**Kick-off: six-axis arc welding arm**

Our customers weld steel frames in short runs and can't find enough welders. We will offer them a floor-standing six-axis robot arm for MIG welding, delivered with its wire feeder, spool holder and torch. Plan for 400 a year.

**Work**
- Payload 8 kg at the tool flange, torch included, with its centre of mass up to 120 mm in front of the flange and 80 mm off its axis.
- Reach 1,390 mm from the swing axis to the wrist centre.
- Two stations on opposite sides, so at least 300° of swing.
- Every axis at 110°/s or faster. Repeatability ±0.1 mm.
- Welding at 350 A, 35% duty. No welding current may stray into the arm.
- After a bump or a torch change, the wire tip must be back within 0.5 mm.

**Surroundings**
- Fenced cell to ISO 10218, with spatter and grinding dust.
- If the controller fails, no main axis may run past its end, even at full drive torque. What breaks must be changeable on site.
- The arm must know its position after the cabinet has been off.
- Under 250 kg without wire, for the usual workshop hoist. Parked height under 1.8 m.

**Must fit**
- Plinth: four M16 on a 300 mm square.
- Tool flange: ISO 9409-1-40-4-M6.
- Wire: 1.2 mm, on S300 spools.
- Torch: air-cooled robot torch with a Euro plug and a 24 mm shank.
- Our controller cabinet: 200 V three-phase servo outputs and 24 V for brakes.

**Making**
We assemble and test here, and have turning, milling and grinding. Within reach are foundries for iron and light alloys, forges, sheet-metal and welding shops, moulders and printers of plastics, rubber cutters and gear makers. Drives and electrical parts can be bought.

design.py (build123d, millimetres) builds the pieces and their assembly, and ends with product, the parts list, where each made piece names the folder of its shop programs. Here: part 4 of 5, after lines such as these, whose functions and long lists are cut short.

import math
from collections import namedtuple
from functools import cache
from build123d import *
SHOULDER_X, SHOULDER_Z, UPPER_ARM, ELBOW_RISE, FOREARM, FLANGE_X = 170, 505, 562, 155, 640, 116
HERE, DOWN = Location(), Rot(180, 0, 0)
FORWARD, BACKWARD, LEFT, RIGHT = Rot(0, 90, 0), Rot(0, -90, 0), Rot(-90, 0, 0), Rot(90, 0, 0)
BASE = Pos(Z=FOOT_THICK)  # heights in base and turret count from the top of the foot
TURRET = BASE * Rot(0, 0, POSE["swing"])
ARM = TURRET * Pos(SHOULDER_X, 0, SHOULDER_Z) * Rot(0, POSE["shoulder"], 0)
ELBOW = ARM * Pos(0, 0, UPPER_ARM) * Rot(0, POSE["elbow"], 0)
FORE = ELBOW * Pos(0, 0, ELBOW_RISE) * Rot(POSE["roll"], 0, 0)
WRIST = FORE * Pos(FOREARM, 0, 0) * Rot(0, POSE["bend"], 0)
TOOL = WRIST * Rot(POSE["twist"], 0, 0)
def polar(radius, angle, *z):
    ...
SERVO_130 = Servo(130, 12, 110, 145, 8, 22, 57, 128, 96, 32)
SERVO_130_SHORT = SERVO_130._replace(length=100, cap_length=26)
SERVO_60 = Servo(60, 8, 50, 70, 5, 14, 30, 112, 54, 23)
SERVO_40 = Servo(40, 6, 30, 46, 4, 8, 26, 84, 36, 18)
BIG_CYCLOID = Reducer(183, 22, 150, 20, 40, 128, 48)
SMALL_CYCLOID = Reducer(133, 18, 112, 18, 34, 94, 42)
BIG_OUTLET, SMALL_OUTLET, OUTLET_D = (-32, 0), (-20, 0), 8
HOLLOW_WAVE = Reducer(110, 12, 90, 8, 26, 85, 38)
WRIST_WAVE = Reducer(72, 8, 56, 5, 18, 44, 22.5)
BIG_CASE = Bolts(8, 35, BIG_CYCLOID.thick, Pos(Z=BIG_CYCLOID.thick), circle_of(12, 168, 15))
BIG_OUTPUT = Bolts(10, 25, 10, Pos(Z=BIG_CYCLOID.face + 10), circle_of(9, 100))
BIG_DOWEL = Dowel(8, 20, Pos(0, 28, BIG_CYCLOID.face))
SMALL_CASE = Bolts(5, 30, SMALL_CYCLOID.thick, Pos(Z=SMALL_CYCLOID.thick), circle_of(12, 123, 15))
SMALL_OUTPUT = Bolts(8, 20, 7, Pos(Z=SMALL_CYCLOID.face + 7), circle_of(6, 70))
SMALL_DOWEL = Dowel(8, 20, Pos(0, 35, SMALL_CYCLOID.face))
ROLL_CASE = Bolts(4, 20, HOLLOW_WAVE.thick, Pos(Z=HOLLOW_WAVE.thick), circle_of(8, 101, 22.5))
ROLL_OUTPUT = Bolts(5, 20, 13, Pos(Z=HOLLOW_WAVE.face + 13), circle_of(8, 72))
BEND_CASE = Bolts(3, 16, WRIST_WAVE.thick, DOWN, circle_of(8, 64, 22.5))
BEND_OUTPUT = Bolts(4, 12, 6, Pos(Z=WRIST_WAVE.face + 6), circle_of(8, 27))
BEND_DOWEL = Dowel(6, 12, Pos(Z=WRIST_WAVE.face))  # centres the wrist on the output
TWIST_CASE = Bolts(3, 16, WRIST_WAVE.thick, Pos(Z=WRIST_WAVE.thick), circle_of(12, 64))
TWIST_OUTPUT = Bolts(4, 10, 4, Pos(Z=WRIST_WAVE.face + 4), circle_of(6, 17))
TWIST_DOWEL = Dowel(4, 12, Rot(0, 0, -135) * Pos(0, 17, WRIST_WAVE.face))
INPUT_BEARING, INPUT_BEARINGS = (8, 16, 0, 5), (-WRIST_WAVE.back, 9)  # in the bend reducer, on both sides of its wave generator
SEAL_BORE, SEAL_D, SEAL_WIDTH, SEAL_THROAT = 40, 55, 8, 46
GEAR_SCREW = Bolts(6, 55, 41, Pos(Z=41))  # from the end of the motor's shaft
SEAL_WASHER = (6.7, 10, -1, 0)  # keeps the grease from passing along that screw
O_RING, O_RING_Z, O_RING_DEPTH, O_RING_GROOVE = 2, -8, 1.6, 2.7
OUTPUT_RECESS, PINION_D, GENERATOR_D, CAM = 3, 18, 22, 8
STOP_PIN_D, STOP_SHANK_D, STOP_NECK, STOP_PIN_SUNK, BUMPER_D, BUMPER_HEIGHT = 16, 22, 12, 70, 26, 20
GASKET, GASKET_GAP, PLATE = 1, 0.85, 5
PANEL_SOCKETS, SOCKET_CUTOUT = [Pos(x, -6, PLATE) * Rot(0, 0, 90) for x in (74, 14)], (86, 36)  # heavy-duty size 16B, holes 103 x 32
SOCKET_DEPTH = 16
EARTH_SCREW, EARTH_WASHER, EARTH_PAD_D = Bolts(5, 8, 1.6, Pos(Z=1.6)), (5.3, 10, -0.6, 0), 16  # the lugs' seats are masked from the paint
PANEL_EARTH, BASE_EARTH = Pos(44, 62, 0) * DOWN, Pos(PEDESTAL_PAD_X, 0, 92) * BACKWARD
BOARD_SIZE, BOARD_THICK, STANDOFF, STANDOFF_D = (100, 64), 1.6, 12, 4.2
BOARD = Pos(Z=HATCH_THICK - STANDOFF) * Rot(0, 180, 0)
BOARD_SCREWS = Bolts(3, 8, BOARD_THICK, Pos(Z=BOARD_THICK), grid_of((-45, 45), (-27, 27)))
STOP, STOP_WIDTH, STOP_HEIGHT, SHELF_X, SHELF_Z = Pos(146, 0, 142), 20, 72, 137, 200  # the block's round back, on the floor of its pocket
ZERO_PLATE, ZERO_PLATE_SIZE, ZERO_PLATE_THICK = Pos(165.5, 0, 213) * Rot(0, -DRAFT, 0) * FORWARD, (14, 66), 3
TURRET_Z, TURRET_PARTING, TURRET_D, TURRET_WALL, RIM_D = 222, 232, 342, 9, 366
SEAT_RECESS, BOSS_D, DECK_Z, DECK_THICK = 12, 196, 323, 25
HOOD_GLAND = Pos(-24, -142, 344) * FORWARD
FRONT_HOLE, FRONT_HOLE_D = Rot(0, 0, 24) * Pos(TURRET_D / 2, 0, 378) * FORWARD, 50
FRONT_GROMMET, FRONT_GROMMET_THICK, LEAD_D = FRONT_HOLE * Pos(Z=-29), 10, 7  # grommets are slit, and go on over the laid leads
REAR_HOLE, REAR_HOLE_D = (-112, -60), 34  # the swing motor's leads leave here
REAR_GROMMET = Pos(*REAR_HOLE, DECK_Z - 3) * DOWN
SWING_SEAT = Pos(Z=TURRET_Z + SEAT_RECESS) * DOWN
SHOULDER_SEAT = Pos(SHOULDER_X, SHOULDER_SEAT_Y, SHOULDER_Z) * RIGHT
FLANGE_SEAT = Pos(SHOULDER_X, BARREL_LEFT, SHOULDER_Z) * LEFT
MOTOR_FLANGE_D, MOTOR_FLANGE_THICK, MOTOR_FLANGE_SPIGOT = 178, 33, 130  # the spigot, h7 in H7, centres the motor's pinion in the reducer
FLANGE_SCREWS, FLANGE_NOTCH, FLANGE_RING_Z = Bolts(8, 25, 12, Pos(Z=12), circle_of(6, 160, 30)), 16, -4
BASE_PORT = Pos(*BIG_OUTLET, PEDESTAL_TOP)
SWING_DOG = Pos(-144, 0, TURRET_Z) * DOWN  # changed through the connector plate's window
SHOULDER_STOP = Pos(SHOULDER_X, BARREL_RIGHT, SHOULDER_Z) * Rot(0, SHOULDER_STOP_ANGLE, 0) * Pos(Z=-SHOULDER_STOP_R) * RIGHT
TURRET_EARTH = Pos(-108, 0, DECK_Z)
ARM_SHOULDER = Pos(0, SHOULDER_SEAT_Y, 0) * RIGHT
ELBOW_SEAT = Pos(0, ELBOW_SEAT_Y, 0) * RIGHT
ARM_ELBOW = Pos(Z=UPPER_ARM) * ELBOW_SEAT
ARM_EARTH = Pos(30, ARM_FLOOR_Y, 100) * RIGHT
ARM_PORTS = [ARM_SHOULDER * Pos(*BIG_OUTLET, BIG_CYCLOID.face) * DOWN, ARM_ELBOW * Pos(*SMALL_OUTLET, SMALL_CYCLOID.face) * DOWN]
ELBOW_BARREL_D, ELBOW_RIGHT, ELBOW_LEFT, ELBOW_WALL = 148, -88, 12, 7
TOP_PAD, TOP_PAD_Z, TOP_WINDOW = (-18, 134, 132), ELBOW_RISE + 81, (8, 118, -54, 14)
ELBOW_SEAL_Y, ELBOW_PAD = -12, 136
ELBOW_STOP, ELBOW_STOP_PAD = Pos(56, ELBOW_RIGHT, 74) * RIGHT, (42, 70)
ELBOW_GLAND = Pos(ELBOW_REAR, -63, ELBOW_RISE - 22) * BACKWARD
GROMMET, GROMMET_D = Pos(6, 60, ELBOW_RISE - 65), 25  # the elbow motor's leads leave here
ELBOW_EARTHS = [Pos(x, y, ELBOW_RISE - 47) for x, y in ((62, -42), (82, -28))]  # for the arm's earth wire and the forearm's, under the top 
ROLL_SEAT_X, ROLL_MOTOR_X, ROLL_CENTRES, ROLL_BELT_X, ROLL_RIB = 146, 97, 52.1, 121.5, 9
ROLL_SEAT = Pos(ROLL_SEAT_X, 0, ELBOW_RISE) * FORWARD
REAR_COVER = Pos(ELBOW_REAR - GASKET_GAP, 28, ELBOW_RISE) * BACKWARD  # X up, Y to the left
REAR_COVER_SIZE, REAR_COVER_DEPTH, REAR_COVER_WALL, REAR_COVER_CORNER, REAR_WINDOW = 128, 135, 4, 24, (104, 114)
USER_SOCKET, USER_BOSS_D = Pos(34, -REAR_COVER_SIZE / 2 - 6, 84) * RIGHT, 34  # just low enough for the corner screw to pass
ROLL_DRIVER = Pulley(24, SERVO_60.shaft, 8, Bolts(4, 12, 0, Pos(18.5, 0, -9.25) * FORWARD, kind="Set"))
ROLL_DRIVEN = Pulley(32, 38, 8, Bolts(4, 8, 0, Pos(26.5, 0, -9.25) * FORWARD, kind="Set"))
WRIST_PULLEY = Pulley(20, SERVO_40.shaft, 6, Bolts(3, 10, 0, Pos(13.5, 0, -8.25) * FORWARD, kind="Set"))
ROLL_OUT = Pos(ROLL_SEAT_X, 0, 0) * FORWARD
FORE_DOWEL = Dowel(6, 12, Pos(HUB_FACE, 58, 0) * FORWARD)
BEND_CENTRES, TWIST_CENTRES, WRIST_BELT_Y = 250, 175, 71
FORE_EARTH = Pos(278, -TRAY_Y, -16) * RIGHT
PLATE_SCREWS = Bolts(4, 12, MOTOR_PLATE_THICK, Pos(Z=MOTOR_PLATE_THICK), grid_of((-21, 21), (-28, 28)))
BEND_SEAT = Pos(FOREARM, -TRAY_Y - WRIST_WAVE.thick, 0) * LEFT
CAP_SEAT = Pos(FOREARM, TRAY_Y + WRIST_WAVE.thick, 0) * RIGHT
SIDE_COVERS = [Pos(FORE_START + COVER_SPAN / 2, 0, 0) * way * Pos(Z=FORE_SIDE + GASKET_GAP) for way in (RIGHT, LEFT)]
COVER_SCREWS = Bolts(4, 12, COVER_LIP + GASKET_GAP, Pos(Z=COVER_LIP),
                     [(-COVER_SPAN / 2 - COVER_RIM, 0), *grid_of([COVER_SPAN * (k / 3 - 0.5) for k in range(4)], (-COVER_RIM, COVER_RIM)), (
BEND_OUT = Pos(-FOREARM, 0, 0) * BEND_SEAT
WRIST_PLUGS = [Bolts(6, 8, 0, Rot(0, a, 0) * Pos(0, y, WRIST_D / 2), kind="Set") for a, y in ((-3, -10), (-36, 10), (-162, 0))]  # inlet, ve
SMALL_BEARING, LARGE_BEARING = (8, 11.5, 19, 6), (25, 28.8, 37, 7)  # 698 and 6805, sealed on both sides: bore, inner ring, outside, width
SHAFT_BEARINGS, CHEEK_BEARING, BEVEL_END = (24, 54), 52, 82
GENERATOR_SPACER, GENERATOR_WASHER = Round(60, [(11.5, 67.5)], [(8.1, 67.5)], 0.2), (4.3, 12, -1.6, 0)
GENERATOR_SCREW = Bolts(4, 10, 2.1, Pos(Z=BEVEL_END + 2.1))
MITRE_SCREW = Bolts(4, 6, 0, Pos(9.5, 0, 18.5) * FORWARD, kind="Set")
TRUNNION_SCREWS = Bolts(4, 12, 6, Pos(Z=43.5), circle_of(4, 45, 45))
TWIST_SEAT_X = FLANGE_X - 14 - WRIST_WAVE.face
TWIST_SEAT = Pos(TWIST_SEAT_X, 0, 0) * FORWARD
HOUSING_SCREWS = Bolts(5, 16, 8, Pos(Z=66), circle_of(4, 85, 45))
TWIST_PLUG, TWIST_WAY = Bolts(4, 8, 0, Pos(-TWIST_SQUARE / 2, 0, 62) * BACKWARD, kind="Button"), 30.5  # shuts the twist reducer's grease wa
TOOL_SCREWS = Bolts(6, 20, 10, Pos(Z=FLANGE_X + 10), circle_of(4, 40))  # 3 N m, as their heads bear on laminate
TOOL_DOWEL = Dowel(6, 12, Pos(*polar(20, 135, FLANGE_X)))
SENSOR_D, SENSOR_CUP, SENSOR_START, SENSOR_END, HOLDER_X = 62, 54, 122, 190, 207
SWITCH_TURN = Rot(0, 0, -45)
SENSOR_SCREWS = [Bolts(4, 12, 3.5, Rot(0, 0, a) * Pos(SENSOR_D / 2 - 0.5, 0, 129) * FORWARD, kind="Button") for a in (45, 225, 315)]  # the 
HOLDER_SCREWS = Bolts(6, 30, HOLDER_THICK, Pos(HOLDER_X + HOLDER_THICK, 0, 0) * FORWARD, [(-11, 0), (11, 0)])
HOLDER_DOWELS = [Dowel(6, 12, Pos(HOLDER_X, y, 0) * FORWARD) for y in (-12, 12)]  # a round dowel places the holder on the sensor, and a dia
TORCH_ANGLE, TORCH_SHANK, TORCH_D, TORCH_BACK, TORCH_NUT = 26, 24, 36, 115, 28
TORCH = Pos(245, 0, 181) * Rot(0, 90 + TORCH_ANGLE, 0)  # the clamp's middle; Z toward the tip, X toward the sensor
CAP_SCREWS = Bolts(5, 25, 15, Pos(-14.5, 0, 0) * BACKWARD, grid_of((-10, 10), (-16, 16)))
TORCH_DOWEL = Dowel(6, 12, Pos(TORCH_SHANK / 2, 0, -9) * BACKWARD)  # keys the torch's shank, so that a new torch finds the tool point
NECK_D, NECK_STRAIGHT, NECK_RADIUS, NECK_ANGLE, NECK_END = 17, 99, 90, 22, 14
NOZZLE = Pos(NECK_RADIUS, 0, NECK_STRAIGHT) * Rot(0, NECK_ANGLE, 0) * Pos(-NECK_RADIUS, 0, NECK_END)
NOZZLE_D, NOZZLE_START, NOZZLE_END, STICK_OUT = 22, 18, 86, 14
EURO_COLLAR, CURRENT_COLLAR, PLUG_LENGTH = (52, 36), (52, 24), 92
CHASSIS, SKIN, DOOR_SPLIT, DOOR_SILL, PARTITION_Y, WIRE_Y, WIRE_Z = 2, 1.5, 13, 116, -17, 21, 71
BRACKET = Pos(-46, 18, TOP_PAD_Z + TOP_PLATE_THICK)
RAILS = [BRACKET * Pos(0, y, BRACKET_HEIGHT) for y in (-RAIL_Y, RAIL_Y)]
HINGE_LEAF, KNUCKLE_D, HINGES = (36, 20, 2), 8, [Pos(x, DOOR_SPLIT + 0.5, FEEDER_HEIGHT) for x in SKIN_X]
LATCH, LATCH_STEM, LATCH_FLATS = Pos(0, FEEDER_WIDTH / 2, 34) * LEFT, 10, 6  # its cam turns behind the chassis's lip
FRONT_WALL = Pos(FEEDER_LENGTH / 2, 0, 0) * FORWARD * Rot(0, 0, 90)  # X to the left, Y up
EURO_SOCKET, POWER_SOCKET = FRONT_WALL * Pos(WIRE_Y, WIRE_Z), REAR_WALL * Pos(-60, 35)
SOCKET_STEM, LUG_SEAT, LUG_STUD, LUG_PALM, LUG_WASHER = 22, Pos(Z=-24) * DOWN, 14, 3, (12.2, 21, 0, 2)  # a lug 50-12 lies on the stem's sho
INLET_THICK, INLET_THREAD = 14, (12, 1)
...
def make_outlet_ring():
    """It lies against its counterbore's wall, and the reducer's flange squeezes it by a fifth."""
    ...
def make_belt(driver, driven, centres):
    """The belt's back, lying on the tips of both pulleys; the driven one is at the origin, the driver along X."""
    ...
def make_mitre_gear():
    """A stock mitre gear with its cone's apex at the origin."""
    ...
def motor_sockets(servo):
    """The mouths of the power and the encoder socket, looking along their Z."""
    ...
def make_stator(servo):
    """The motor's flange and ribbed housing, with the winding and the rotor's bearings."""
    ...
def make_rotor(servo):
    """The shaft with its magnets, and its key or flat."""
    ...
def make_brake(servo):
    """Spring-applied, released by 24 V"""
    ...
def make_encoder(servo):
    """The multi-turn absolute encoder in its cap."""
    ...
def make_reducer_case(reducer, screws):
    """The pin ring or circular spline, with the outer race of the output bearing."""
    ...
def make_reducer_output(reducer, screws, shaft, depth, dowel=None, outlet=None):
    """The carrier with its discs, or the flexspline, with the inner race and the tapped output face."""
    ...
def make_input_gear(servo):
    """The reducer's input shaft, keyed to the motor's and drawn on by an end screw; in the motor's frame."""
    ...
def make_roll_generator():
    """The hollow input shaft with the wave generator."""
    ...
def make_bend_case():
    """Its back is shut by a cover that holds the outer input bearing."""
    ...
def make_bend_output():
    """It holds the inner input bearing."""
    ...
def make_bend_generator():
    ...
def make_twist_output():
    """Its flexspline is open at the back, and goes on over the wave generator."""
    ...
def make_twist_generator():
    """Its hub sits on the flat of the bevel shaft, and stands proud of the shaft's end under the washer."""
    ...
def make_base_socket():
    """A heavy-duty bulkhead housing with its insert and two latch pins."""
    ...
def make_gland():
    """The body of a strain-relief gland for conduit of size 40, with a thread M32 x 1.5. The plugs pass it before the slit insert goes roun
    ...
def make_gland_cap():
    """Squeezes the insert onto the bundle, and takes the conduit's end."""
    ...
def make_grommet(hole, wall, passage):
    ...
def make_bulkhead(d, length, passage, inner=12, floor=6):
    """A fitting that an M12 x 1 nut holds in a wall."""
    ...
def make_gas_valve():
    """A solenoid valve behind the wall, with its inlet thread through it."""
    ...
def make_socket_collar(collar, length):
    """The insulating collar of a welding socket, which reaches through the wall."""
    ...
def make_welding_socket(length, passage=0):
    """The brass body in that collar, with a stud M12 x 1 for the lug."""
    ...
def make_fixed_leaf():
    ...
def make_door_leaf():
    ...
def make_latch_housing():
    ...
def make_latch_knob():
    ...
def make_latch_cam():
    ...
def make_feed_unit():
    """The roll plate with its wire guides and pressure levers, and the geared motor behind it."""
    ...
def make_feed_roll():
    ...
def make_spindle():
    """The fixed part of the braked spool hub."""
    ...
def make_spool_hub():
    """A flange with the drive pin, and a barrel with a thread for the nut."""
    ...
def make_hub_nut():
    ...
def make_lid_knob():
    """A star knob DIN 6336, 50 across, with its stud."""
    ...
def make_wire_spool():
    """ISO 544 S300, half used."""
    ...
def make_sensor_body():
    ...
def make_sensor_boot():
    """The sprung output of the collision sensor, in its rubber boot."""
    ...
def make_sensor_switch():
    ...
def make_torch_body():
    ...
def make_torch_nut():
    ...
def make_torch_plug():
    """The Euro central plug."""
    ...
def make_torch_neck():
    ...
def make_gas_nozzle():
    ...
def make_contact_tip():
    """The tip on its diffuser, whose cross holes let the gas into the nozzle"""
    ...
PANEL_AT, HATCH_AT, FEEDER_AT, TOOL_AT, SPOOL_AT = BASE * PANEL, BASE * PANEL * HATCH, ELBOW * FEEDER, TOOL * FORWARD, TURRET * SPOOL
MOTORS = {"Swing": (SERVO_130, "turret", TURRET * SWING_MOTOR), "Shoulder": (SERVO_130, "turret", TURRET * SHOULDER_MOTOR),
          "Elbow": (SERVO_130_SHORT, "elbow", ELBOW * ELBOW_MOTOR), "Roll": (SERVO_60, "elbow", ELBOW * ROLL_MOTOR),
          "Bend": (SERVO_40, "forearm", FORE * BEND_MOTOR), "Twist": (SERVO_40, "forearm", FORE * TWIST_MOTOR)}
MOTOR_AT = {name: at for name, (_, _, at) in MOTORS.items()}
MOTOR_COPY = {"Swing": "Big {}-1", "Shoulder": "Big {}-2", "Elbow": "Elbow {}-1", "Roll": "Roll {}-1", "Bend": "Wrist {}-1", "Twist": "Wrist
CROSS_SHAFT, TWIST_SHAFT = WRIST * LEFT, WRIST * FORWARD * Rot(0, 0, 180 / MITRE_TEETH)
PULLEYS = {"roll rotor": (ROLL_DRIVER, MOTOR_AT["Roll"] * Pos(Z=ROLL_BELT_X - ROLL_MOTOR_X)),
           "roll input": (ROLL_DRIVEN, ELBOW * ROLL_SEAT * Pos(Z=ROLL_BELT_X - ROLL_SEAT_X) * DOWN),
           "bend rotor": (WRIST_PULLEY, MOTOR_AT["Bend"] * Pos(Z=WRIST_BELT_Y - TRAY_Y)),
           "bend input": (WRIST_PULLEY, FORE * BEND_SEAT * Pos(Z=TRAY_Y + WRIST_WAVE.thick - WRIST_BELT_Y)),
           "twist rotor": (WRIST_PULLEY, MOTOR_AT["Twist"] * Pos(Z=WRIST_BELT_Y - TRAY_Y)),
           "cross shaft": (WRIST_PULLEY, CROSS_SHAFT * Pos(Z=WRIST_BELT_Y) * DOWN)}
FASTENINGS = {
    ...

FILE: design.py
    "forearm clamp": ("forearm", [(FORE * FORE_CLAMP, BRANCH_CLAMP.screws)]),
    "forearm earth": ("forearm", [(FORE * FORE_EARTH, EARTH_SCREW)]),
    "bend plate": ("forearm", [(MOTOR_AT["Bend"], PLATE_SCREWS)]),
    "twist plate": ("forearm", [(MOTOR_AT["Twist"], PLATE_SCREWS)]),
    "bend case": ("forearm", [(FORE * BEND_SEAT, BEND_CASE)]),
    "bearing cap": ("forearm", [(FORE * CAP_SEAT, BEND_CASE)]),
    "side covers": ("forearm", [(FORE * at, COVER_SCREWS) for at in SIDE_COVERS]),
    "bend output": ("wrist", [(WRIST * BEND_OUT, BEND_OUTPUT)]),
    "trunnion": ("wrist", [(WRIST * LEFT, TRUNNION_SCREWS)]),
    "twist housing": ("wrist", [(WRIST * FORWARD, HOUSING_SCREWS)]),
    "twist case": ("wrist", [(WRIST * TWIST_SEAT, TWIST_CASE)]),
    "wrist plugs": ("wrist", [*[(WRIST, plug) for plug in WRIST_PLUGS], (WRIST * FORWARD, TWIST_PLUG)]),
    "twist output": ("tool", [(TOOL * TWIST_SEAT, TWIST_OUTPUT)]),
    "insulator": ("tool", [(TOOL_AT, TOOL_SCREWS)]),
    "sensor": ("tool", [(TOOL_AT, screw) for screw in SENSOR_SCREWS]),
    "holder": ("tool", [(TOOL, HOLDER_SCREWS)]),
    "holder cap": ("tool", [(TOOL * TORCH, CAP_SCREWS)]),
    "cross gear": ("cross shaft", [(CROSS_SHAFT, MITRE_SCREW)]),
    "twist gear": ("twist shaft", [(TWIST_SHAFT, MITRE_SCREW)]),
    "twist generator": ("twist shaft", [(TWIST_SHAFT, GENERATOR_SCREW)]),
    **{f"{name} motor": (body, [(at, motor_screws(servo))]) for name, (servo, body, at) in MOTORS.items()},
    **{f"{name} gear": (f"{name.lower()} rotor", [(MOTOR_AT[name] * Pos(Z=MOTORS[name][0].shaft_length), GEAR_SCREW)]) for name in ("Swing", "Shoulder", "Elbow")},
    **{f"{body} pulley": (body, [(at, screw) for screw in pulley_screws(pulley)]) for body, (pulley, at) in PULLEYS.items()},
}
Screw = namedtuple("Screw", "copy piece fastening body place bolts")
# The sheet that each self-clinching nut is pressed into, and its place behind that sheet.
CLINCHED = [(sheet, frame * bolts.at * Pos(*point, -bolts.grip - thick) * DOWN) for sheet, thick, fastenings in (
    ("Feeder chassis-1", CHASSIS, ["hood", "screen", "port cover"]), ("Feeder partition-1", CHASSIS, ["partition", "hinges", "feed insulator"]), ("Feeder door-1", SKIN, ["door"]))
    for fastening in fastenings for frame, bolts in FASTENINGS[fastening][1] for point in bolts.points]


@cache
def all_screws():
    found = []
    for fastening, (body, patterns) in FASTENINGS.items():
        for frame, bolts in patterns:
            piece = f"{bolts.kind} screw M{bolts.d}x{bolts.length}"
            for point in bolts.points:
                found.append(Screw(f"{piece}-{sum(s.piece == piece for s in found) + 1}", piece, fastening, body, frame * bolts.at * Pos(*point), bolts))
    return found


def screws_of(kind, d, length):
    return [s.place * make_screw(kind, d, length) for s in all_screws() if (s.bolts.kind, s.bolts.d, s.bolts.length) == (kind, d, length)]


def spot(frame, x=0, y=0, z=0):
    return [round(v, 3) for v in (frame * Pos(x, y, z)).position]


def way(frame, x=0, y=0, z=1):
    return [round(v, 6) for v in ((frame * Pos(x, y, z)).position - frame.position).normalized()]


def copies(piece, *numbers):
    return [f"{piece}-{n}" for n in numbers]


def firsts(*pieces):
    return [f"{piece}-1" for piece in pieces]


def dowel_at(frame, dowel, turned=HERE):
    return frame * dowel.at * turned * Pos(Z=-dowel.length / 2)


# ================================================================ wiring
# Rails, all from the cabinet through the two sockets of the base:
#   three phases of 200 V from each axis's own driver, rated and for peaks of a second: 7 and 18 A at swing and shoulder, 5 and 8 A at the elbow,
#   2.6 and 4 A at roll, 1.1 and 3 A at bend and twist, on contacts of 16 A without end, and of 8 A in the large motors' plugs;
#   24 V from the cabinet's brake outputs, which its two-channel stop circuit cuts with the drivers: 0.8 A for each large brake, 0.3 A for each small one;
#   5 V, 0.1 A, and one RS-485 pair for each encoder, in a screened cable whose drain has its own pin in every plug; one spare 24 V pair to the user's socket on the elbow.
# The battery board gives 3.6 V to the six encoders. The feeder has its own sockets for the power source: 24 V for motor (2.5 A, on two 2 A contacts a pole) and gas valve (0.25 A),
# 24 V, 20 mA through the collision sensor's contact to a stop input, and the welding current, 350 A at 35% duty.
# Fuses and breakers for all of these stand in the cabinet and in the power source.
# All earths meet in one splice at the power socket's leading PE contact, and the screens in another, which is tied to it and to the signal socket's PE.
# Plate, base, turret, upper arm, elbow and forearm each have a lug that no plug parts from that contact, under 0.07 ohm away; the wrist holds no wire.
LEADS = {"Swing": ("AWG16", 7, 0.8), "Shoulder": ("AWG16", 7, 0.8), "Elbow": ("AWG18", 5, 0.8), "Roll": ("AWG22", 2.6, 0.3), "Bend": ("AWG24", 1.1, 0.3), "Twist": ("AWG24", 1.1, 0.3)}
FEED_AMPS = 2.5
WRIST_AXES, USER_PAIR = ["Bend", "Twist"], [("USER+", "AWG26 violet PTFE"), ("USER-", "AWG26 grey PTFE")]


def end(copy, by, frame, **more):
    return {"on": copy, "by": by, "at": spot(frame), "out": way(frame), "row": way(frame, 1, 0, 0), **more}


def lug(copy, frame, screw, out, **more):
    under = frame * screw.at * Pos(Z=-screw.grip)
    return {"on": copy, "by": f"ring M{screw.d}", "at": spot(under), "out": out, "row": way(under), **more}


def held(copy, frame, clamp, y=0):
    return {"by": copy, "at": spot(frame, 0, y, clamp.centre), "along": way(frame, 0, 1, 0), "after": copy}


def breakout(frame, at, along):
    return {"at": spot(frame, *at), "along": way(frame, *along)}


def via(frame, *points):
    return [spot(frame, *point) for point in points]


def motor_ends(name):
    servo, _, at = MOTORS[name]
    plugs = ("M12 power 6", "M12 8") if servo.size > 100 else ("Micro-Fit 2x3", "Micro-Fit 2x4")
    return {f"{name.lower()} {part}": end(MOTOR_COPY[name].format("motor"), plug, at * mouth * Rot(0, 0, 90), after=f"@{name} drive")
            for part, plug, mouth in zip(("motor", "encoder"), plugs, motor_sockets(servo))}


def motor_leads(name, start, finish):
    """An axis's wires and its encoder cable. Start and finish are its pins: six of the motor, five of the encoder and its screen, and two of the cells."""
    axis, (size, amps, brake) = f"J{list(MOTORS).index(name) + 1}", LEADS[name]
    thin = "AWG22" if brake > 0.5 else "AWG24"
    singles = [(f"{axis}_U", size, "red", amps), (f"{axis}_V", size, "white", amps), (f"{axis}_W", size, "black", amps), ("PE", size, "green-yellow", 0),
               (f"{axis}_BRAKE+", thin, "orange", brake), (f"{axis}_BRAKE-", thin, "blue", brake), ("VBAT", "AWG28", "pink", 0.001), ("GND", "AWG28", "brown", 0.001)]
    cores = [(f"{axis}_5V", "red", 0.1), (f"{axis}_0V", "black", 0.1), (f"{axis}_SD+", "blue", 0.02), (f"{axis}_SD-", "white", 0.02), ("SCREEN", "grey", 0)]
    pins = list(zip(start, finish))
    wires = [[net, "{}.{}".format(*a), "{}.{}".format(*b), f"{gauge} {colour} PTFE", load] for (net, gauge, colour, load), (a, b) in zip(singles, pins[:6] + pins[11:])]
    return wires, {"kind": "4x0.14 screened robot cable, twisted pairs and drain", "d": 3.8, "from": start[6][0], "to": finish[6][0],
                   "cores": [[net, str(a[1]), str(b[1]), colour, load] for (net, colour, load), (a, b) in zip(cores, pins[6:])]}


def pins_of(plug, count, row=0):
    return [(plug, count * row + pin) for pin in range(1, count + 1)]


def motor_pins(name):
    """The large motors' sockets are M12, M-coded to IEC 61076-2-111: five poles and a leading PE contact."""
    power = (1, 2, 3, "PE", 4, 5) if MOTORS[name][0].size > 100 else range(1, 7)
    return [(f"{name.lower()} motor", pin) for pin in power] + pins_of(f"{name.lower()} encoder", 7)


def parting_pins(name):
    return pins_of("wrist power", 6, WRIST_AXES.index(name)) + pins_of("wrist signal", 7, WRIST_AXES.index(name))


def parting_ends(side, other, **more):
    """One side of the two plug pairs under the elbow's cover, at which the wrist's harness parts from the arm's."""
    return {name: {"body": "elbow", "by": plug, "at": spot(ELBOW, -62, y, 136), "out": way(ELBOW, side, 0, 0), "row": way(ELBOW), "mates": f"{other}.{name}", **more}
            for name, plug, y in (("wrist power", "Micro-Fit 2x6", -2), ("wrist signal", "Micro-Fit 2x7", -16))}


def user_plug(side, other):
    """One side of the plug pair at which the elbow's cover parts from the arm."""
    return {"body": "elbow", "by": "Micro-Fit 2x1", "at": spot(ELBOW, -78, 30, 200), "out": way(ELBOW, side, 0, 0), "row": way(ELBOW), "mates": f"{other}.user", "after": "@elbow cover"}

def arm_harness():
    """From the base's sockets to four motors and the wrist's plugs: a rolling loop round swing, and conduits over shoulder and elbow.

    It is made and tested on the bench, clamped under the turret before that comes down, and led on link by link as the arm grows."""
    ends = {name: end(f"Base socket-{n}", "heavy-duty 40", PANEL_AT * at * Pos(Z=-SOCKET_DEPTH) * DOWN, drawn=f"Base socket-{n}", amps=16, mm2=4, keyed="coding pins")
            for n, (name, at) in enumerate(zip(("power", "signal"), PANEL_SOCKETS), 1)}
    ends["earths"] = {"by": "splice", **breakout(BASE, (-205, 22, 60), (0, 1, 0))}
    ends["screens"] = {"by": "splice", **breakout(BASE, (-205, 22, 36), (0, 1, 0))}
    ends["earth"] = lug("Connector plate-1", PANEL_AT * PANEL_EARTH, EARTH_SCREW, [0, 0, -1])
    ends["base earth"] = lug("Base-1", BASE * BASE_EARTH, EARTH_SCREW, [0, -1, 0], after="@turret")
    ends["arm earth"] = lug("Upper arm-1", ARM * ARM_EARTH, EARTH_SCREW, way(ARM), after="Conduit saddle-1")
    ends["turret earth"] = lug("Turret-1", TURRET * TURRET_EARTH, EARTH_SCREW, way(TURRET, -1, 0, 0), after="Deck grommet-1")
    ends["elbow earth"] = lug("Elbow housing-1", ELBOW * ELBOW_EARTHS[0], EARTH_SCREW, way(ELBOW, -1, -0.5, 0), after="Branch saddle-1")
    ends["cells"] = {"board": "Battery board-1", "ref": "J1"}
    ends["user"] = user_plug(1, "User")
    ends |= parting_ends(-1, "Wrist", after="Branch saddle-2")
    wires = [["PE", "power.PE", "earths.1", "2.5 mm2 green-yellow"], ["PE", "earths.1", "earth.1", "1.5 mm2 green-yellow"], ["PE", "earths.1", "base earth.1", "1.5 mm2 green-yellow"],
             *[["PE", "earths.1", f"{link} earth.1", f"{size} green-yellow PTFE"] for link, size in (("turret", "AWG16"), ("arm", "AWG18"), ("elbow", "AWG16"))],
             *[["SCREEN>PE", "screens.1", to, "1.5 mm2 green-yellow"] for to in ("signal.PE", "earths.1")],
             *[[net, f"signal.{38 + n}", f"user.{n}", kind, 0.02] for n, (net, kind) in enumerate(USER_PAIR, 1)]]
    cables = []
    for k, name in enumerate(MOTORS):
        power, signal = pins_of("power", 5, k), pins_of("signal", 5, k)
        singles, cable = motor_leads(name, [*power[:3], ("earths", 1), *power[3:], *signal, *pins_of("cells", 2, k)], parting_pins(name) if name in WRIST_AXES else motor_pins(name))
        wires, cables = wires + singles + [["SCREEN", "{}.{}".format(*signal[-1]), "screens.1", "AWG24 grey PTFE"]], cables + [cable]
        if name not in WRIST_AXES:
            ends |= motor_ends(name)
    hood, inlet, front, deck = TURRET * HOOD_GLAND, ELBOW * ELBOW_GLAND, TURRET * FRONT_GROMMET, TURRET * REAR_GROMMET
    mouth, jaw, insert, cap = 1 - CLAMP_WIDTH / 2, (CLAMP_WIDTH + JAW_LENGTH) / 2, sum(GLAND_INSERT[2:]) / 2, GLAND_LENGTH - 4
    holds = {
        "box": breakout(BASE, (-192, -48, 104), (1, -0.2, 0.3)),
        **{name + part: held(copy, at, clamp, y) for part, y in (("", mouth), (" jaw", jaw)) for name, copy, at, clamp in (
            ("base", "Trunk clamp-1", BASE * BASE_CLAMP, TRUNK_CLAMP), ("turret", "Trunk clamp-2", TURRET * TURRET_CLAMP, TRUNK_CLAMP),
            ("hub", "Conduit clamp-1", ARM * ARM_CLAMPS[0], CONDUIT_CLAMP), ("head", "Conduit clamp-2", ARM * ARM_CLAMPS[1], CONDUIT_CLAMP))},
        "ring": breakout(TURRET, (-88, -94, 240), (0.35, -0.6, 0.7)),
        "swing fork": breakout(TURRET, (-160, -20, 385), (-0.2, 0.4, 1)), "shoulder fork": breakout(TURRET, (194, 90, 364), (0.5, 0.6, -0.6)),
        "arm fork": breakout(ARM, (0, -151, 210), (0, 0, 1)), "elbow box": breakout(ELBOW, (2, -62, 134), (1, 0.1, 0)),
        "elbow fork": breakout(ELBOW, (-130, 85, 62), (-1, 0.1, -0.4)), "roll fork": breakout(ELBOW, (-14, -6, 194), (-1, 0.3, 0)),
        **{name: {"by": copy, "at": spot(at, z=z), "along": way(at), "after": copy} for name, copy, at, z in (
            ("hood insert", "Gland insert-1", hood, insert), ("hood", "Gland cap-1", hood, cap), ("inlet", "Gland cap-2", inlet, cap), ("inlet insert", "Gland insert-2", inlet, insert),
            ("deck", "Deck grommet-1", deck, TURRET_WALL / 2), ("front", "Front grommet-1", front, FRONT_GROMMET_THICK / 2), ("grommet", "Grommet-1", ELBOW * GROMMET, ELBOW_WALL / 2))},
    }
    low, high, turn_at = LOOP_GUIDE_THICK + LOOP_D / 2 + 4, TURRET_Z - TRUNK_CLAMP.centre, 50
    loop = [polar(128, 150, low + 16), *[polar(140, a, low) for a in (115, 85, turn_at)]]
    loop += [polar(124, turn_at - 36 * math.sin(t), (low + high - (high - low) * math.cos(t)) / 2) for t in (0.6, 1.2, 1.9, 2.5)]
    loop += [polar(r, a, high) for r, a in ((136, turn_at), (136, 90), (130, 120), (LOOP_R, 155))]
    runs = [
        ["power", 76, "box"], ["signal", 82, "box"], ["earth", 110, "box"], ["base earth", 170, *via(BASE, (-110, -36, 88), (-215, -30, 84)), "box"], ["earths", 110, "box"], ["screens", 125, "box"],
        ["cells", 240, *via(BASE, (-190, 70, 130), (-185, 10, 140), (-225, -25, 115)), "box"],
        {"via": ["box", 259, *via(BASE, (-150, -62, 122), (-100, -94, 112), (-92, -88, 62), (-110, -40, 46)), "base jaw"], "cover": "braid"}, ["base jaw", jaw - mouth, "base"],
        {"via": ["base", 888, *via(BASE, *loop), "turret"], "cover": "conduit 18.5"}, ["turret", jaw - mouth, "turret jaw", 89, "ring"],
        {"via": ["ring", 100, *via(TURRET, (-92, -92, 272)), "deck"], "cover": "sleeve"}, {"via": ["deck", 105, *via(TURRET, (-114, -58, 338), (-140, -38, 362)), "swing fork"], "cover": "sleeve"},
        {"via": ["swing fork", 60, "swing motor"], "cover": "sleeve"}, {"via": ["swing fork", 80, "swing encoder"], "cover": "sleeve"},
        ["swing fork", 135, *via(TURRET, (-166, 8, 385), (-158, 8, 340)), "turret earth"],
        {"via": ["ring", 450, *via(TURRET, *[polar(132, a, 262) for a in (-110, -80, -50)], polar(128, -15, 280), polar(108, 15, 335), polar(110, 23, 368)), "front"], "cover": "sleeve"},
        {"via": ["front", 74, "shoulder fork"], "cover": "sleeve"},
        {"via": ["shoulder fork", 125, *via(TURRET, (200, 130, 338)), "shoulder motor"], "cover": "sleeve"},
        {"via": ["shoulder fork", 135, *via(TURRET, (196, 132, 334)), "shoulder encoder"], "cover": "sleeve"},
        ["ring", 164, *via(TURRET, (-76, -128, 295), (-62, -140, 332)), "hood insert", cap - insert, "hood"],
        {"via": ["hood", 376, *via(TURRET, (60, -152, 355), (128, -160, 381), (172, -160, 455), (143, -156, 502)), "hub"], "cover": f"sleeve {CONDUIT_D - 1}"},
        ["hub", jaw - mouth, "hub jaw"], {"via": ["hub jaw", 117, "arm fork"], "cover": "braid"}, ["arm earth", 135, "arm fork"],
        {"via": ["arm fork", 288, "head jaw"], "cover": "braid"}, ["head jaw", jaw - mouth, "head"],
        {"via": ["head", 755, *via(ELBOW, (-20, -160, -4), (-170, -174, 22), (-315, -160, 66), (-340, -116, 122), (-260, -72, 138)), "inlet"], "cover": f"sleeve {CONDUIT_D - 1}"},
        ["inlet", cap - insert, "inlet insert", 35, "elbow box"], ["elbow box", 65, "elbow earth"],
        {"via": ["elbow box", 160, *via(ELBOW, (18, -45, 120), (10, 10, 112), (6, 45, 114)), "grommet"], "cover": "sleeve"},
        {"via": ["grommet", 165, *via(ELBOW, (-20, 64, 72), (-70, 75, 74)), "elbow fork"], "cover": "sleeve"},
        {"via": ["elbow fork", 100, *via(ELBOW, (-165, 90, 35)), "elbow motor"], "cover": "sleeve"},
        {"via": ["elbow fork", 135, *via(ELBOW, (-168, 90, 15)), "elbow encoder"], "cover": "sleeve"},
        ["elbow box", 135, *via(ELBOW, (30, -58, 152), (26, -35, 188)), "roll fork"],
        ["roll fork", 110, *via(ELBOW, (-48, 10, 180), (-20, 14, 164)), "roll motor"], ["roll fork", 130, *via(ELBOW, (-54, 10, 172), (-20, 14, 146)), "roll encoder"],
        ["roll fork", 75, "user"],
        *[["roll fork", 160, *via(ELBOW, (-80, y, 190), (-108, y, 162)), name] for name, y in (("wrist power", 0), ("wrist signal", -12))],
    ]
    return {"name": "Arm", "after": "Trunk saddle-2", "ends": ends, "holds": holds, "runs": runs, "wires": wires, "cables": cables}


def user_harness():
    """Soldered to the user's socket on the bench, and long enough to be unplugged with the elbow's cover in the other hand."""
    return {"name": "User", "after": "User socket-1",
            "ends": {"user": user_plug(-1, "Arm"), "socket": end("User socket-1", "solder", ELBOW * REAR_COVER * USER_SOCKET * Pos(Z=-16) * DOWN, pitch=3)},
            "runs": [["user", 220, *via(ELBOW, (-115, 58, 190), (-130, 62, 150), (-130, 26, 145), (-118, 8, 182)), "socket"]],
            "wires": [[net, f"user.{n}", f"socket.{n}", kind, 0.02] for n, (net, kind) in enumerate(USER_PAIR, 1)]}


def wrist_harness():
    """From the plugs under the elbow's cover to the two wrist motors; it twists along the roll axis, and its small plugs pass the tube.

    Each motor is plugged outside the forearm, and its leads' service loop goes in ahead of it."""
    leads = [motor_leads(name, parting_pins(name), motor_pins(name)) for name in WRIST_AXES]
    ends = parting_ends(1, "Arm") | motor_ends("Bend") | motor_ends("Twist")
    ends["elbow earth"] = lug("Elbow housing-1", ELBOW * ELBOW_EARTHS[1], EARTH_SCREW, way(ELBOW, -0.5, 1, 0))
    ends["forearm earth"] = lug("Forearm-1", FORE * FORE_EARTH, EARTH_SCREW, way(FORE, 1, 0, 0))
    holds = {"fork": breakout(ELBOW, (-10, -14, 135), (1, 0, 0)), "elbow": held("Branch clamp-1", ELBOW * ELBOW_CLAMP, BRANCH_CLAMP),
             "forearm": held("Branch clamp-2", FORE * FORE_CLAMP, BRANCH_CLAMP),
             "bend fork": breakout(FORE, (342, 32, 30), (1, 0, 0)), "twist fork": breakout(FORE, (417, -32, -30), (1, 0, 0))}
    runs = [["wrist power", 47, "fork"], ["wrist signal", 45, "fork"], ["elbow earth", 150, *via(ELBOW, (55, 8, 112), (0, 6, 124), (-24, -4, 126)), "fork"], ["fork", 47, "elbow"],
            ["elbow", 350, *via(FORE, (110, 0, 0), (200, 0, 0)), "forearm"], ["forearm", 115, *via(FORE, (332, -12, -10), (312, -42, -16)), "forearm earth"],
            {"via": ["forearm", 195, *via(FORE, (345, 2, -14), (355, -28, 6), (336, -26, 32), (316, 2, 36)), "bend fork"], "cover": "braid"},
            {"via": ["forearm", 240, *via(FORE, (348, 28, -14), (336, 28, -38), (306, 4, -38), (318, -28, -36), (370, -30, -33)), "twist fork"], "cover": "braid"},
            *[[f"{axis} fork", length, f"{axis} {part}"] for axis in ("bend", "twist") for part, length in (("motor", 76), ("encoder", 60))]]
    return {"name": "Wrist", "after": "Branch saddle-2", "ends": ends, "holds": holds, "runs": runs, "cables": [cable for _, cable in leads],
            "wires": [wire for singles, _ in leads for wire in singles] + [["PE", "elbow earth.1", "forearm earth.1", "AWG18 green-yellow PTFE"]]}


def feeder_harnesses():
    """Inside the feeder: control leads, the welding current and the gas."""
    unit, valve, euro = FEEDER_AT * FEED_UNIT, FEEDER_AT * GAS_VALVE, FEEDER_AT * EURO_SOCKET
    port = via(FEEDER_AT, *[(PARTITION_PORT[0], PARTITION_Y + y, PARTITION_PORT[1]) for y in (-12, 10)])
    pairs, poles = (("GAS", "valve", 0.25), ("CRASH", "trigger", 0.02)), ((1, "+", "red"), (2, "-", "black"))
    # Each of the feed motor's leads is spliced to two tails, so that two of the socket's contacts share its current.
    splices = {f"splice {pin}": {"by": "splice", "body": "elbow", **breakout(FEEDER_AT, (-50, -66, z), (1, 0, 0))} for pin, z in ((1, 146), (2, 158))}
    feed = [[f"FEED{sign}", f"splice {pin}.1", to, f"{size} {colour} PTFE", amps] for pin, sign, colour in poles
            for to, size, amps in ((f"motor.{pin}", "AWG20", FEED_AMPS), (f"source.{pin}", "AWG24", FEED_AMPS / 2), (f"source.{pin + 6}", "AWG24", FEED_AMPS / 2))]
    control = {
        "name": "Feeder control", "after": "@feed unit",
        "ends": {"source": end("Signal socket-2", "solder", FEEDER_AT * CONTROL_SOCKET * Pos(Z=-16) * DOWN, pitch=1.8), "motor": end("Feed unit-1", "lead", unit * Pos(-FEED_MOTOR_D / 2, 0, -45) * BACKWARD, pitch=4),
                 "valve": end("Gas valve-1", "spade 4.8", valve * Pos(0, 28, -33) * DOWN, pitch=10), "trigger": end("Signal socket-1", "solder", FEEDER_AT * TRIGGER_SOCKET * Pos(Z=-16) * DOWN, pitch=3), **splices},
        "holds": {"fork": breakout(FEEDER_AT, (-95, -48, 150), (1, 0, 0)), "left": breakout(FEEDER_AT, (PARTITION_PORT[0], 22, PARTITION_PORT[1]), (0, 1, 0)),
                  "wall": {"tie": "Feeder partition-1", "at": spot(FEEDER_AT * TIE_BRIDGE, z=1.5), "along": way(FEEDER_AT)}},
        "runs": [["source", 36, "fork"], ["fork", 125, "motor"], ["fork", 105, *port, "left"], ["left", 75, "valve"], *[["fork", 50, splice] for splice in splices],
                 ["left", 205, *via(FEEDER_AT, (-10, 30, 165), (90, -8, 165)), "wall", 170, *via(FEEDER_AT, (104, -2, 45)), "trigger"]],
        "wires": feed + [[f"{net}{sign}", f"source.{2 * k + pin}", f"{to}.{pin}", f"AWG24 {colour} PTFE", amps]
                         for k, (net, to, amps) in enumerate(pairs, 1) for pin, sign, colour in poles]}
    current = {
        "name": "Welding current", "after": "Euro socket-1",
        "ends": {name: {"on": copy, "by": "ring M12", "at": spot(FEEDER_AT * at * LUG_SEAT), "out": way(FEEDER_AT, 0, y, 1), "row": way(FEEDER_AT * at * LUG_SEAT), "mm2": 50}
                 for name, copy, at, y in (("in", "Current socket-1", POWER_SOCKET, 0), ("out", "Euro socket-1", EURO_SOCKET, 1))},
        "runs": [["in", 320, *via(FEEDER_AT, (-100, 60, 105), (-10, 62, 128), (85, 62, 122)), "out"]], "wires": [["WELD", "in.1", "out.1", "50 mm2 black silicone"]]}
    gas = {
        "name": "Gas", "after": "@feed unit",
        "ends": {"valve": end("Gas valve-1", "fitting", valve * Pos(Z=-46) * DOWN), "socket": end("Euro socket-1", "fitting", euro * Pos(0, SOCKET_STEM / 2, -14) * LEFT)},
        "runs": [["valve", 305, *via(FEEDER_AT, (20, 58, 165), (105, 32, 150)), "socket"]], "cables": [{"kind": "PU hose 6x4", "d": 6, "from": "valve", "to": "socket"}]}
    return [control, current, gas]


def torch_harnesses():
    """The torch's hose pack with current, gas and wire liner. The collision sensor's pair runs in it, and leaves it at both ends as a lead."""
    torch, plug = TOOL * TORCH, FEEDER_AT * EURO_SOCKET * Pos(Z=EURO_COLLAR[1])
    pair = [["CRASH+", "1", "1", "brown", 0.02], ["CRASH-", "2", "2", "blue", 0.02]]
    arch = via(FORE, (450, 36, 212), (600, 32, 221), (790, 28, 226), (885, 26, 209), (955, 24, 160), (948, 22, 80))
    pack = {
        "name": "Torch",
        "ends": {"feeder": end("Torch plug-1", "mould", plug * Pos(Z=PLUG_LENGTH)), "torch": end("Torch body-1", "mould", torch * Pos(Z=-TORCH_BACK) * DOWN)},
        "runs": [{"via": ["feeder", 890, *arch, "torch"], "cover": "conduit 19"}],
        "wires": [["WELD", "feeder.1", "torch.1", "50 mm2 black silicone"], *[[net, f"feeder.{n}", f"torch.{n}", "AWG24 black PTFE", 0.02] for n, net in ((2, "CRASH+"), (3, "CRASH-"))]],
        "cables": [{"kind": "black PU hose 5x3", "d": 5, "from": "feeder", "to": "torch"}, {"kind": "black wire liner hose 4x2", "d": 4, "from": "feeder", "to": "torch"}]}
    sensor = {
        "name": "Sensor lead",
        "ends": {"switch": end("Sensor switch-1", "mould", TOOL_AT * SWITCH_TURN * Pos(-SENSOR_D / 2 - 19, 0, 162) * BACKWARD),
                 "torch": end("Torch nut-1", "mould", torch * Pos(TORCH_D / 2, 0, 4 - TORCH_BACK - TORCH_NUT) * Rot(0, 135, 0))},
        "holds": {"foot": breakout(TOOL, (172, 20, 126), (-0.8, 0, 0.6)), "top": breakout(TOOL, (92, 12, 176), (-0.8, 0, 0.6))},
        "runs": [["switch", 100, "foot"], {"via": ["foot", 96, "top"], "cover": "conduit 8"}, ["top", 61, "torch"]],
        "cables": [{"kind": "2x0.14 robot cable", "d": 3.5, "from": "switch", "to": "torch", "cores": pair}]}
    link = {
        "name": "Plug lead",
        "ends": {"plug": end("Torch plug-1", "mould", plug * Pos(0, -19, PLUG_LENGTH - 8) * RIGHT), "socket": end("Signal socket-1", "M12 8", FEEDER_AT * TRIGGER_SOCKET * Pos(Z=14))},
        "runs": [["plug", 90, "socket"]], "cables": [{"kind": "2x0.14 robot cable", "d": 3.5, "from": "plug", "to": "socket", "cores": pair}]}
    return [pack, sensor, link]


def welding_wire():
    """The wire's liner from the spool to the feeder, the wire between the rolls, and its end at the contact tip."""
    def station(body, frame, at, along):
        return [body, spot(frame, *at), way(frame, *along)]

    inlet, tip, ahead = FEEDER_AT * WIRE_INLET, TOOL * TORCH * NOZZLE, (0, 0, 1)
    return [
        {"d": LINER_D, "finish": "black plastic", "through": [
            station("turret", SPOOL_AT * SHELL * SHELL_OUTLET, (0, 0, 8), ahead), station("upper arm", ARM, (-262, 205, 470), (0.25, -0.3, 1)),
            station("elbow", ELBOW, (-360, 110, 190), (0, -0.25, 1)), station("elbow", inlet, (0, 0, INLET_THICK + 8), (0, 0, -1))]},
        {"d": WIRE_D, "finish": "copper", "through": [station("elbow", inlet, (0, 0, 0), (0, 0, -1)), station("elbow", FEEDER_AT * EURO_SOCKET, (0, 0, 0), ahead)]},
        {"d": WIRE_D, "finish": "copper", "through": [station("tool", tip, (0, 0, NOZZLE_END + z), ahead) for z in (-10, STICK_OUT)]},
    ]


if __name__ == "__main__":
    big_motors, wrist_motors = [MOTOR_AT["Swing"], MOTOR_AT["Shoulder"]], [MOTOR_AT["Bend"], MOTOR_AT["Twist"]]
    big_seats, bevel_shafts = [TURRET * SWING_SEAT, TURRET * SHOULDER_SEAT], [CROSS_SHAFT, TWIST_SHAFT]
    shaft_bearings = [shaft * Pos(Z=z) for shaft in bevel_shafts for z in SHAFT_BEARINGS]
    seals = [TURRET * Pos(Z=DECK_Z - 20 + SEAL_WIDTH) * DOWN, TURRET * FLANGE_SEAT * DOWN, ELBOW * Pos(0, ELBOW_SEAL_Y + SEAL_WIDTH, 0) * RIGHT]
    user_socket, m12_sockets, latch = ELBOW * REAR_COVER * USER_SOCKET, [FEEDER_AT * TRIGGER_SOCKET, FEEDER_AT * CONTROL_SOCKET], FEEDER_AT * LATCH
    wire_inlet, wire_outlet = FEEDER_AT * WIRE_INLET, SPOOL_AT * SHELL * SHELL_OUTLET
    lug_washers = [FEEDER_AT * at * LUG_SEAT * Pos(Z=LUG_PALM) for at in (EURO_SOCKET, POWER_SOCKET)]
    nuts = [user_socket * Pos(Z=-REAR_COVER_WALL) * DOWN, *[FEEDER_AT * at * Pos(Z=-CHASSIS) * DOWN for at in (TRIGGER_SOCKET, CONTROL_SOCKET, *WATER_PORTS)], latch * Pos(Z=-SKIN) * DOWN,
            FEEDER_AT * GAS_VALVE, wire_outlet * Pos(Z=-OUTLET_WALL) * DOWN, *[at * Pos(Z=LUG_WASHER[3]) for at in lug_washers]]
    clinch_nuts = [(f"Clinch nut M4-{n}", sheet, at) for n, (sheet, at) in enumerate(CLINCHED, 1)]
    arm_clamps, trunk_clamps = [ARM * at for at in ARM_CLAMPS], [BASE * BASE_CLAMP, TURRET * TURRET_CLAMP]
    branch_clamps, stops = [ELBOW * ELBOW_CLAMP, FORE * FORE_CLAMP], [TURRET * SHOULDER_STOP, ELBOW * ELBOW_STOP, TURRET * SWING_DOG]
    small_dowels = [(TOOL * TORCH, TORCH_DOWEL), (TOOL_AT, TOOL_DOWEL), (WRIST * BEND_OUT, BEND_DOWEL), (TOOL, HOLDER_DOWELS[0])]
    torch, torch_plug = TOOL * TORCH, FEEDER_AT * EURO_SOCKET * Pos(Z=EURO_COLLAR[1])
    earths = [PANEL_AT * PANEL_EARTH, BASE * BASE_EARTH, ARM * ARM_EARTH, TURRET * TURRET_EARTH, *[ELBOW * at for at in ELBOW_EARTHS], FORE * FORE_EARTH]
    glands = [TURRET * HOOD_GLAND, ELBOW * ELBOW_GLAND]
    squeezed = Pos(Z=-(GASKET + GASKET_GAP) / 2)

    def placed(piece, places):
        return [place * piece for place in places]

    assembly = Compound(children=[
        BASE * make_base(),  # Base-1
        BASE * STOP * make_swing_stop(),  # Swing stop-1
        BASE * ZERO_PLATE * make_zero_plate(),  # Zero plate-1
        PANEL_AT * squeezed * make_plate_gasket(),  # Plate gasket-1
        PANEL_AT * make_connector_plate(),  # Connector plate-1
        *placed(ring(*EARTH_WASHER), [at * EARTH_SCREW.at for at in earths]),  # Earth lock washer
        *placed(make_base_socket(), [PANEL_AT * at for at in PANEL_SOCKETS]),  # Base socket
        HATCH_AT * squeezed * make_hatch_gasket(),  # Hatch gasket-1
        HATCH_AT * make_battery_hatch(),  # Battery hatch-1
        *placed(ring(3, STANDOFF_D, 0, STANDOFF), [HATCH_AT * BOARD * Pos(*point, -STANDOFF) for point in BOARD_SCREWS.points]),  # Standoff
        HATCH_AT * BOARD * make_battery_board(),  # Battery board-1
        TURRET * make_turret(),  # Turret-1
        *placed(make_loop_guide(), [TURRET * GUIDE_SCREWS.at, BASE * FLOOR_GUIDE_SCREWS.at]),  # Loop guide
        TURRET * FLANGE_SEAT * make_motor_flange(),  # Motor flange-1
        TURRET * FLANGE_SEAT * Pos(Z=FLANGE_RING_Z) * make_o_ring(MOTOR_FLANGE_SPIGOT),  # Flange O-ring-1
        *placed(make_reducer_case(BIG_CYCLOID, BIG_CASE), big_seats),  # Big reducer case
        *placed(make_reducer_output(BIG_CYCLOID, BIG_OUTPUT, PINION_D, 24, BIG_DOWEL, BIG_OUTLET), [BASE * SWING_SEAT, ARM * ARM_SHOULDER]),  # Big reducer output
        *placed(make_input_gear(SERVO_130), big_motors),  # Big input gear
        *placed(make_o_ring(BIG_CYCLOID.pilot), [at * Pos(Z=O_RING_Z) for at in big_seats]),  # Big O-ring
        *placed(make_outlet_ring(), [at * Pos(Z=-O_RING_DEPTH / 2) for at in (BASE * BASE_PORT, *[ARM * port for port in ARM_PORTS])]),  # Outlet O-ring
        *placed(make_stator(SERVO_130), big_motors),  # Big motor
        *placed(make_rotor(SERVO_130), big_motors),  # Big rotor
        *placed(make_brake(SERVO_130), big_motors),  # Big brake
        *placed(make_encoder(SERVO_130), big_motors),  # Big encoder
        *placed(make_lip_seal(), seals),  # Lip seal
        *placed(ring(*SEAL_WASHER), [s.place for s in all_screws() if s.bolts is GEAR_SCREW]),  # Seal washer
        *placed(make_diamond_pin(BIG_DOWEL), [dowel_at(BASE * SWING_SEAT, BIG_DOWEL), dowel_at(ARM * ARM_SHOULDER, BIG_DOWEL, DOWN), dowel_at(ARM * ARM_ELBOW, SMALL_DOWEL, DOWN)]),  # Big dowel
        *placed(make_stop_pin(), stops),  # Stop pin
        *placed(ring(STOP_PIN_D - 0.5, BUMPER_D, 0, BUMPER_HEIGHT, 1), stops),  # Bumper
        ARM * make_upper_arm(),  # Upper arm-1
        ELBOW * make_elbow_housing(),  # Elbow housing-1
        ELBOW * REAR_COVER * squeezed * make_elbow_gasket(),  # Elbow gasket-1

        ELBOW * REAR_COVER * make_elbow_cover(),  # Elbow cover-1
        ELBOW * ELBOW_SEAT * make_reducer_case(SMALL_CYCLOID, SMALL_CASE),  # Elbow reducer case-1
        ARM * ARM_ELBOW * make_reducer_output(SMALL_CYCLOID, SMALL_OUTPUT, PINION_D, 24, SMALL_DOWEL, SMALL_OUTLET),  # Elbow reducer output-1
        MOTOR_AT["Elbow"] * make_input_gear(SERVO_130_SHORT),  # Elbow input gear-1
        ELBOW * ELBOW_SEAT * Pos(Z=O_RING_Z) * make_o_ring(SMALL_CYCLOID.pilot),  # Elbow O-ring-1
        MOTOR_AT["Elbow"] * make_stator(SERVO_130_SHORT),  # Elbow motor-1
        MOTOR_AT["Elbow"] * make_rotor(SERVO_130_SHORT),  # Elbow rotor-1
        MOTOR_AT["Elbow"] * make_brake(SERVO_130_SHORT),  # Elbow brake-1
        MOTOR_AT["Elbow"] * make_encoder(SERVO_130_SHORT),  # Elbow encoder-1
        ELBOW * ROLL_SEAT * make_reducer_case(HOLLOW_WAVE, ROLL_CASE),  # Roll reducer case-1
        FORE * ROLL_OUT * make_reducer_output(HOLLOW_WAVE, ROLL_OUTPUT, ROLL_DRIVEN.bore, HOLLOW_WAVE.face),  # Roll reducer output-1
        ELBOW * ROLL_SEAT * make_roll_generator(),  # Roll wave generator-1
        MOTOR_AT["Roll"] * make_stator(SERVO_60),  # Roll motor-1
        MOTOR_AT["Roll"] * make_rotor(SERVO_60),  # Roll rotor-1
        MOTOR_AT["Roll"] * make_brake(SERVO_60),  # Roll brake-1
        MOTOR_AT["Roll"] * make_encoder(SERVO_60),  # Roll encoder-1
        MOTOR_AT["Roll"] * make_roll_motor_plate(),  # Roll motor plate-1
        PULLEYS["roll rotor"][1] * make_roll_motor_pulley(),  # Roll motor pulley-1
        PULLEYS["roll input"][1] * make_roll_pulley(),  # Roll pulley-1
        ELBOW * Pos(ROLL_BELT_X, 0, ELBOW_RISE) * FORWARD * Rot(0, 0, 90) * make_belt(ROLL_DRIVER, ROLL_DRIVEN, ROLL_CENTRES),  # Roll belt-1
        FORE * FORWARD * make_roll_hub(),  # Roll hub-1
        FORE * FORWARD * make_cable_tube(),  # Cable tube-1
        FORE * make_forearm(),  # Forearm-1
        *placed(make_side_gasket(), [FORE * at * squeezed for at in SIDE_COVERS]),  # Side gasket
        *placed(make_side_cover(), [FORE * at for at in SIDE_COVERS]),  # Side cover
        *placed(make_motor_plate(), wrist_motors),  # Motor plate
        *placed(make_stator(SERVO_40), wrist_motors),  # Wrist motor
        *placed(make_rotor(SERVO_40), wrist_motors),  # Wrist rotor
        *placed(make_brake(SERVO_40), wrist_motors),  # Wrist brake
        *placed(make_encoder(SERVO_40), wrist_motors),  # Wrist encoder
        *placed(make_wrist_pulley(), [at for pulley, at in PULLEYS.values() if pulley is WRIST_PULLEY]),  # Wrist pulley
        FORE * Pos(FOREARM, -WRIST_BELT_Y, 0) * LEFT * Rot(0, 0, 180) * make_belt(WRIST_PULLEY, WRIST_PULLEY, BEND_CENTRES),  # Bend belt-1
        FORE * Pos(FOREARM, WRIST_BELT_Y, 0) * LEFT * Rot(0, 0, 180) * make_belt(WRIST_PULLEY, WRIST_PULLEY, TWIST_CENTRES),  # Twist belt-1
        FORE * BEND_SEAT * make_bend_case(),  # Bend reducer case-1
        WRIST * BEND_OUT * make_bend_output(),  # Bend reducer output-1
        FORE * BEND_SEAT * make_bend_generator(),  # Bend wave generator-1
        *placed(ring(*INPUT_BEARING, 0.2), [at * Pos(Z=z) for at, z in zip((FORE * BEND_SEAT, WRIST * BEND_OUT), INPUT_BEARINGS)]),  # Bend input bearing
        WRIST * make_wrist_body(),  # Wrist body-1
        WRIST * LEFT * make_trunnion(),  # Trunnion-1
        FORE * Pos(FOREARM, 0, 0) * LEFT * make_bearing_cap(),  # Bearing cap-1
        CROSS_SHAFT * Pos(Z=CHEEK_BEARING) * make_inner_ring(LARGE_BEARING),  # Cheek bearing inner-1
        CROSS_SHAFT * Pos(Z=CHEEK_BEARING) * make_outer_ring(LARGE_BEARING),  # Cheek bearing outer-1
        *placed(make_bevel_shaft(), bevel_shafts),  # Bevel shaft
        *placed(make_mitre_gear(), bevel_shafts),  # Mitre gear
        *placed(make_inner_ring(SMALL_BEARING), shaft_bearings),  # Shaft bearing inner
        *placed(make_outer_ring(SMALL_BEARING), shaft_bearings),  # Shaft bearing outer
        WRIST * FORWARD * make_twist_housing(),  # Twist housing-1
        WRIST * TWIST_SEAT * make_reducer_case(WRIST_WAVE, TWIST_CASE),  # Twist reducer case-1
        TOOL * TWIST_SEAT * make_twist_output(),  # Twist reducer output-1
        TWIST_SHAFT * Pos(Z=TWIST_SEAT_X) * make_twist_generator(),  # Twist wave generator-1
        TWIST_SHAFT * make_generator_spacer(),  # Generator spacer-1
        TWIST_SHAFT * GENERATOR_SCREW.at * ring(*GENERATOR_WASHER),  # Generator washer-1
        TOOL_AT * make_tool_flange(),  # Tool flange-1
        dowel_at(TOOL * TWIST_SEAT, TWIST_DOWEL, DOWN) * make_diamond_pin(TWIST_DOWEL),  # Flange dowel-1
        *placed(make_dowel(TOOL_DOWEL), [dowel_at(*place) for place in small_dowels]),  # Small dowel
        *placed(make_diamond_pin(HOLDER_DOWELS[1]), [dowel_at(TOOL, HOLDER_DOWELS[1]), dowel_at(FORE, FORE_DOWEL, DOWN)]),  # Diamond pin
        TOOL_AT * make_insulating_flange(),  # Insulating flange-1
        TOOL_AT * make_sensor_body(),  # Sensor body-1
        TOOL_AT * make_sensor_boot(),  # Sensor boot-1
        TOOL_AT * SWITCH_TURN * make_sensor_switch(),  # Sensor switch-1
        TOOL * make_torch_holder(),  # Torch holder-1
        torch * make_holder_cap(),  # Holder cap-1
        torch * make_torch_body(),  # Torch body-1
        torch * make_torch_neck(),  # Torch neck-1
        torch * NOZZLE * ring(NECK_D, NOZZLE_D, 11, NOZZLE_START),  # Nozzle insulator-1
        torch * NOZZLE * make_gas_nozzle(),  # Gas nozzle-1
        torch * NOZZLE * make_contact_tip(),  # Contact tip-1
        torch_plug * make_torch_plug(),  # Torch plug-1
        *placed(make_torch_nut(), [torch * Pos(Z=-TORCH_BACK) * DOWN, torch_plug * Pos(Z=PLUG_LENGTH)]),  # Torch nut
        ELBOW * Pos(Z=TOP_PAD_Z) * make_top_plate(),  # Top plate-1
        ELBOW * BRACKET * make_feeder_bracket(),  # Feeder bracket-1
        *placed(make_insulating_rail(), [ELBOW * rail for rail in RAILS]),  # Insulating rail
        FEEDER_AT * make_feeder_chassis(),  # Feeder chassis-1
        FEEDER_AT * FRONT_WALL * make_port_cover(),  # Port cover-1
        FEEDER_AT * make_feeder_partition(),  # Feeder partition-1
        FEEDER_AT * make_feeder_hood(),  # Feeder hood-1
        FEEDER_AT * make_feeder_door(),  # Feeder door-1
        *placed(make_fixed_leaf(), [FEEDER_AT * at for at in HINGES]),  # Fixed leaf
        *placed(make_door_leaf(), [FEEDER_AT * at for at in HINGES]),  # Door leaf
        latch * make_latch_housing(),  # Latch housing-1
        latch * make_latch_knob(),  # Latch knob-1
        latch * make_latch_cam(),  # Latch cam-1
        *placed(make_clinch_nut(), [at for _, at in CLINCHED]),  # Clinch nut M4
        FEEDER_AT * FEED_UNIT * make_feed_insulator(),  # Feed insulator-1
        FEEDER_AT * FEED_UNIT * make_feed_unit(),  # Feed unit-1
        *placed(make_feed_roll(), [FEEDER_AT * FEED_UNIT * roll for roll in FEED_ROLLS]),  # Feed roll
        FEEDER_AT * FEED_UNIT * FEED_PINION * ring(10.1, FEED_PINION_D, -6, 6),  # Feed pinion-1
        FEEDER_AT * EURO_SOCKET * make_socket_collar(*EURO_COLLAR),  # Euro collar-1
        FEEDER_AT * EURO_SOCKET * make_welding_socket(EURO_COLLAR[1], 2),  # Euro socket-1
        FEEDER_AT * POWER_SOCKET * make_socket_collar(*CURRENT_COLLAR),  # Current collar-1
        FEEDER_AT * POWER_SOCKET * make_welding_socket(CURRENT_COLLAR[1]),  # Current socket-1
        *placed(ring(*LUG_WASHER), lug_washers),  # Lug washer
        wire_inlet * make_inlet_insulator(),  # Inlet insulator-1
        FEEDER_AT * GAS_VALVE * make_gas_valve(),  # Gas valve-1
        *placed(make_bulkhead(16, 24, 2), [wire_inlet * Pos(Z=INLET_THICK), wire_outlet]),  # Liner coupling
        *placed(make_bulkhead(17, 34, 5), [FEEDER_AT * at for at in WATER_PORTS]),  # Water coupling
        *placed(make_bulkhead(15, 14, 1, 16, 12.5), m12_sockets),  # Signal socket
        user_socket * make_bulkhead(30, 48, 1, 16, 46),  # User socket-1
        *placed(make_panel_nut(), nuts),  # Panel nut
        TURRET * make_spool_bracket(),  # Spool bracket-1
        SPOOL_AT * SHELL * make_spool_shell(),  # Spool shell-1
        SPOOL_AT * LID * make_spool_lid(),  # Spool lid-1
        SPOOL_AT * LID_KNOB.at * ring(*LID_WASHER),  # Lid washer-1
        SPOOL_AT * LID_KNOB.at * make_lid_knob(),  # Lid knob-1
        SPOOL_AT * make_spindle(),  # Spindle-1
        SPOOL_AT * make_spool_hub(),  # Spool hub-1
        SPOOL_AT * Pos(Z=SPOOL_SEAT + SPOOL_WIDTH) * make_hub_nut(),  # Hub nut-1
        SPOOL_AT * Pos(Z=SPOOL_SEAT) * make_wire_spool(),  # Wire spool-1
        *placed(make_gland(), glands),  # Conduit gland
        *placed(ring(*GLAND_INSERT, 1), glands),  # Gland insert
        *placed(make_gland_cap(), glands),  # Gland cap
        ELBOW * GROMMET * make_grommet(GROMMET_D, ELBOW_WALL, LEAD_D),  # Grommet-1
        TURRET * REAR_GROMMET * make_grommet(REAR_HOLE_D, TURRET_WALL, LEAD_D),  # Deck grommet-1
        TURRET * FRONT_GROMMET * ring(LEAD_D, FRONT_HOLE_D + 3, 0, FRONT_GROMMET_THICK, 2),  # Front grommet-1
        *placed(make_conduit_saddle(), arm_clamps),  # Conduit saddle
        *placed(make_conduit_clamp(), arm_clamps),  # Conduit clamp
        ARM * make_head_boot(),  # Head boot-1
        *placed(make_trunk_saddle(), trunk_clamps),  # Trunk saddle
        *placed(make_trunk_clamp(), trunk_clamps),  # Trunk clamp
        *placed(make_branch_saddle(), branch_clamps),  # Branch saddle
        *placed(make_branch_clamp(), branch_clamps),  # Branch clamp
        *screws_of("Button", 4, 8),  # Button screw M4x8
        *screws_of("Button", 4, 12),  # Button screw M4x12
        *screws_of("Cap", 3, 8),  # Cap screw M3x8
        *screws_of("Cap", 3, 16),  # Cap screw M3x16
        *screws_of("Cap", 4, 8),  # Cap screw M4x8
        *screws_of("Cap", 4, 10),  # Cap screw M4x10
